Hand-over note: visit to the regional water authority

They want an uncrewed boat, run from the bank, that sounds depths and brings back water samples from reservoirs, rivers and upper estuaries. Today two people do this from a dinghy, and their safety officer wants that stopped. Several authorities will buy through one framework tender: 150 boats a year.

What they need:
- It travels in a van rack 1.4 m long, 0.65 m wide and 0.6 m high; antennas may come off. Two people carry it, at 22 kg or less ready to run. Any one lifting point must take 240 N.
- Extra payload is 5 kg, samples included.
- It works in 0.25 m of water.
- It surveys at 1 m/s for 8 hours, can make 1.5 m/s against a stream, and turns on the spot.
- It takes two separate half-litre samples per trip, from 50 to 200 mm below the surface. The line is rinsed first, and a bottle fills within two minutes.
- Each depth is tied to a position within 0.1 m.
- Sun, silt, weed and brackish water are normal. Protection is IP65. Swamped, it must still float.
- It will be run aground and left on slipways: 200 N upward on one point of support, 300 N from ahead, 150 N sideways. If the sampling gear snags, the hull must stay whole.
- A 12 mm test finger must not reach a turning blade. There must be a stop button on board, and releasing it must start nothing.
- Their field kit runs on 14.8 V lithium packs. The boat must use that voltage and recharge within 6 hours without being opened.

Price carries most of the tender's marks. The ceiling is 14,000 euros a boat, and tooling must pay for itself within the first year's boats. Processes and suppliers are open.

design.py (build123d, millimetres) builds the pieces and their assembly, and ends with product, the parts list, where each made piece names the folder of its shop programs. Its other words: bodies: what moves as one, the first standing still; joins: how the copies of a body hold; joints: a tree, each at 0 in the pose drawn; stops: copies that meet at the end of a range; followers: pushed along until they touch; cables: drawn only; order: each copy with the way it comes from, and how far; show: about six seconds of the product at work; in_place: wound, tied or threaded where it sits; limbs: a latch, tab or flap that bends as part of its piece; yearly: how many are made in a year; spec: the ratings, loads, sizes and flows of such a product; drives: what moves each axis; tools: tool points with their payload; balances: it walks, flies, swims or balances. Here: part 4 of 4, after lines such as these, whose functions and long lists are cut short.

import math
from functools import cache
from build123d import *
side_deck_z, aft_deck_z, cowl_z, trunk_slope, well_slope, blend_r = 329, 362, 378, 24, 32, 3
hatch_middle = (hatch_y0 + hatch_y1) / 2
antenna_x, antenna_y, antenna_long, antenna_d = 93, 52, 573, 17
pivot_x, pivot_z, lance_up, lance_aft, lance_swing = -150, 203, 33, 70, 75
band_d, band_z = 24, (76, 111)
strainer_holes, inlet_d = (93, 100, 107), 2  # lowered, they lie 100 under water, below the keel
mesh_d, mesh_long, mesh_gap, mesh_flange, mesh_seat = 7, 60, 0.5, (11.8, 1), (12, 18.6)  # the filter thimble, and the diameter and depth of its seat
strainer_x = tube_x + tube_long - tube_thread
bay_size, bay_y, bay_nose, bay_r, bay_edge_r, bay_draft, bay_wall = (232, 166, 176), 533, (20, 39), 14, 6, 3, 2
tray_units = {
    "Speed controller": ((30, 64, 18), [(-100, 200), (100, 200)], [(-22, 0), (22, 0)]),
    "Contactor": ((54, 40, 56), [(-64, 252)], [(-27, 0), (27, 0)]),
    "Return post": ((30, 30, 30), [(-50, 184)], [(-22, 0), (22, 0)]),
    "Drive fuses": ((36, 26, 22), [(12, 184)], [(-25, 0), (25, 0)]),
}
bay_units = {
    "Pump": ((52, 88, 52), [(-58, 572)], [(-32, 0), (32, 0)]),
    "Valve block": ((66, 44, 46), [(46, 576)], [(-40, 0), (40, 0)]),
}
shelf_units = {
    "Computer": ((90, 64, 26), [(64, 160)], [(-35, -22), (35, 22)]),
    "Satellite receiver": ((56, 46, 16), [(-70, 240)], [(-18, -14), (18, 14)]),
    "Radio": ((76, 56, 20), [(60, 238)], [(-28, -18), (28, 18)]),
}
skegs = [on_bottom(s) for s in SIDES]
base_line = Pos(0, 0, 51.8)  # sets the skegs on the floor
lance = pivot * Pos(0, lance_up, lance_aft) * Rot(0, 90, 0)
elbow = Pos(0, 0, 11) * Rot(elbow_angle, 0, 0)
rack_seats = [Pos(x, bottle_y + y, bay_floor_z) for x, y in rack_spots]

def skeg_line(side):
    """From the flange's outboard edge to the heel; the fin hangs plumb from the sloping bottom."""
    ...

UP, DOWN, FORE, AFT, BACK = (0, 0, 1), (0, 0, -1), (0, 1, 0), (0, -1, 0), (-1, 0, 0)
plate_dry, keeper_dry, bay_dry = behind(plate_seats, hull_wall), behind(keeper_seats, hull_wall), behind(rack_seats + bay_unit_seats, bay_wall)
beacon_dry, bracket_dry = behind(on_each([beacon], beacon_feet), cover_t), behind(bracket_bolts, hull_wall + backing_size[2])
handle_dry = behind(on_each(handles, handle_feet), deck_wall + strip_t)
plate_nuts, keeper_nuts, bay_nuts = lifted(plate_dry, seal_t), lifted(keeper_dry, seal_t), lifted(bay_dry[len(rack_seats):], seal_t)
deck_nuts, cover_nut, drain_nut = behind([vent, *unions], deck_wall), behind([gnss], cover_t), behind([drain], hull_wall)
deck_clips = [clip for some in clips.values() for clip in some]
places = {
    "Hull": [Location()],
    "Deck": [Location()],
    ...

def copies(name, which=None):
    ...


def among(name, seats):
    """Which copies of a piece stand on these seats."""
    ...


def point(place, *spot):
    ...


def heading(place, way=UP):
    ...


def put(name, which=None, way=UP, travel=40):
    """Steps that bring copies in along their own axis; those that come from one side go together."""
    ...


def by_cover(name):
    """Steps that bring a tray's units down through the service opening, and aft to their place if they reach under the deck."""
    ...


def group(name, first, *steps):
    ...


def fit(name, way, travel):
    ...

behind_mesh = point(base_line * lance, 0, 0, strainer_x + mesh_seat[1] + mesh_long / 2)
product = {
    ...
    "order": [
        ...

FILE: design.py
        *group("lance", ["Shear link-1"], put("Link seal"), put("Lance tube"), fit("strainer", heading(lance), 40)), *fit("lance", heading(lance), 80), *put("Lance barb"), *put("Clamp screw"),
        *put("Lance keeper", way=(1, 0, 0), travel=30), *put("Keeper screw"), *put("Seal washer M4", among("Seal washer M4", keeper_dry)), *put("Lock nut", among("Lock nut", keeper_nuts)),
        # the deck is fitted out upside down, then bonded on in a jig
        *group("camera plate", ["Camera plate-1"], put("Camera nut")),
        *group("deck", ["Deck-1"], put("Hatch frame", way=DOWN, travel=120), put("Hatch boss", way=DOWN), put("Deck doubler", way=DOWN, travel=120), fit("camera plate", DOWN, 120), put("Blind boss", way=DOWN),
               put("Compass"), put("Cable clip", among("Cable clip", deck_clips)), put("Handle"), put("Handle strip"), put("Seal washer M6", among("Seal washer M6", handle_dry)), put("Handle screw"),
               *[put(name, travel=45) for name in ("Main switch", "Stop button", "Deck socket", "Nut M22", "Antenna socket", "Antenna nut", "Deck button", "Charge socket", "Nut M16", "Vent", "Hose union")],
               put("Nut M12", among("Nut M12", deck_nuts)), put("Hatch gasket"), put("Cover gasket"), put("Dome seal")),
        *fit("deck", UP, 80),
        # the fender is a straight length that is laid round the bow as it is glued
        {"put": ["Fender-1"], "in_place": "wound"}, *put("Guard spacer", way=DOWN, travel=50), *put("Fender guard", way=DOWN, travel=50), *put("Guard screw", travel=60), *put("Guard nut", travel=20),
        *put("Camera"), *put("Camera screw"), *put("Dome ring", travel=70), *put("Dome", travel=70), *put("Dome screw"),
        # through the service opening, where the leads and hoses of the deck's fittings are plugged too
        *[step for name in tray_units for step in by_cover(name)], *put("Tray screw", travel=280),
        *group("shelf", ["Shelf-1"], put("Board standoff", way=DOWN), *[put(name) for name in shelf_units], put("Unit screw"), put("Autopilot pad"), put("Autopilot"), put("Power board"), put("Board screw")),
        *fit("shelf", UP, 160), *put("Shelf screw", travel=160),
        *group("cover", ["Service cover-1"], [{"put": ["Beacon base-1", "Beacon lens-1"], "from": list(UP), "travel": 40}], put("Seal washer M4", among("Seal washer M4", beacon_dry)), put("Beacon screw"),
               put("Satellite antenna"), put("Nut M12", among("Nut M12", cover_nut))),
        *fit("cover", UP, 40), *put("Cover screw"), *put("Thruster plug"),
        *[{"put": [f"Antenna ferrule-{k}", f"Antenna rod-{k}"], "from": list(UP), "travel": 30} for k in (1, 2)],
        # through the hatch
        *put("Fuse box", travel=290), *put("Fuse screw", travel=290), *put("Seal washer M4", among("Seal washer M4", bay_dry[:len(rack_seats)]), way=DOWN, travel=240),
        *group("wet bay", ["Wet bay-1"], put("Bay drain", travel=190), put("Drain elbow", way=DOWN), *[put(name, travel=190) for name in bay_units], put("Bay screw", travel=190),
               put("Seal washer M4", among("Seal washer M4", bay_dry[len(rack_seats):])), put("Lock nut", among("Lock nut", bay_nuts))),
        {"put": ["@wet bay"], "path": [[0, 0, 25], [0, hatch_middle - bay_y, 0], [0, 0, 260]]}, *put("Bottle rack", travel=240), *put("Rack screw", travel=240),
        *put("Battery", travel=290), *[{"put": [strap], "in_place": "threaded"} for strap in copies("Battery strap")], *put("Bottle", travel=240),
        *put("Hatch lid"), *put("Hatch screw"), *put("Thumb screw"),
    ],
    "show": [
        {"move": {"port propeller": -1080, "starboard propeller": 1080}, "seconds": 1.5, "steady": True},
        {"move": {"port propeller": -1620, "starboard propeller": 540}, "seconds": 1, "steady": True},
        {"move": {"lance": lance_swing}, "seconds": 1.2},
        {"light": True, "seconds": 0.6},
        {"move": {"lance": 0}, "seconds": 1.2},
        {"move": {"port propeller": -2520, "starboard propeller": 1440}, "seconds": 1.2, "steady": True},
    ],
    "spec": {"size": [None, None, base_line.position.Z + aft_deck_z + antenna_long], "grams": 17000, "volts": 14.8, "watts": 750, "ip": 65,
             # from an inlet through the mesh, and from behind the mesh to the hose
             "flows": [{"of": "water", "bar": 0.5, "in": point(base_line * lance, 0, band_d / 2 - 2, strainer_x + strainer_holes[1]), "out": behind_mesh, "bore": mesh_gap},
                       {"of": "water", "bar": 0.5, "in": behind_mesh, "out": point(base_line * places["Lance barb"][0] * elbow, 0, 0, 16), "bore": 2.5}],
             "loads": [{"on": "Handle-1", "newtons": 240, "way": list(UP)}, *[{"on": nozzle, "newtons": 50, "way": list(FORE)} for nozzle in copies("Nozzle")],
                       {"on": "Starboard skeg-1", "newtons": 200, "way": list(UP)}, {"on": "Port skeg-1", "newtons": 300, "way": list(AFT)},
                       {"on": "Starboard skeg-1", "newtons": 150, "way": list(BACK), "at": point(base_line * skegs[1], -110, *skeg_line(1)[-1])}]},
}
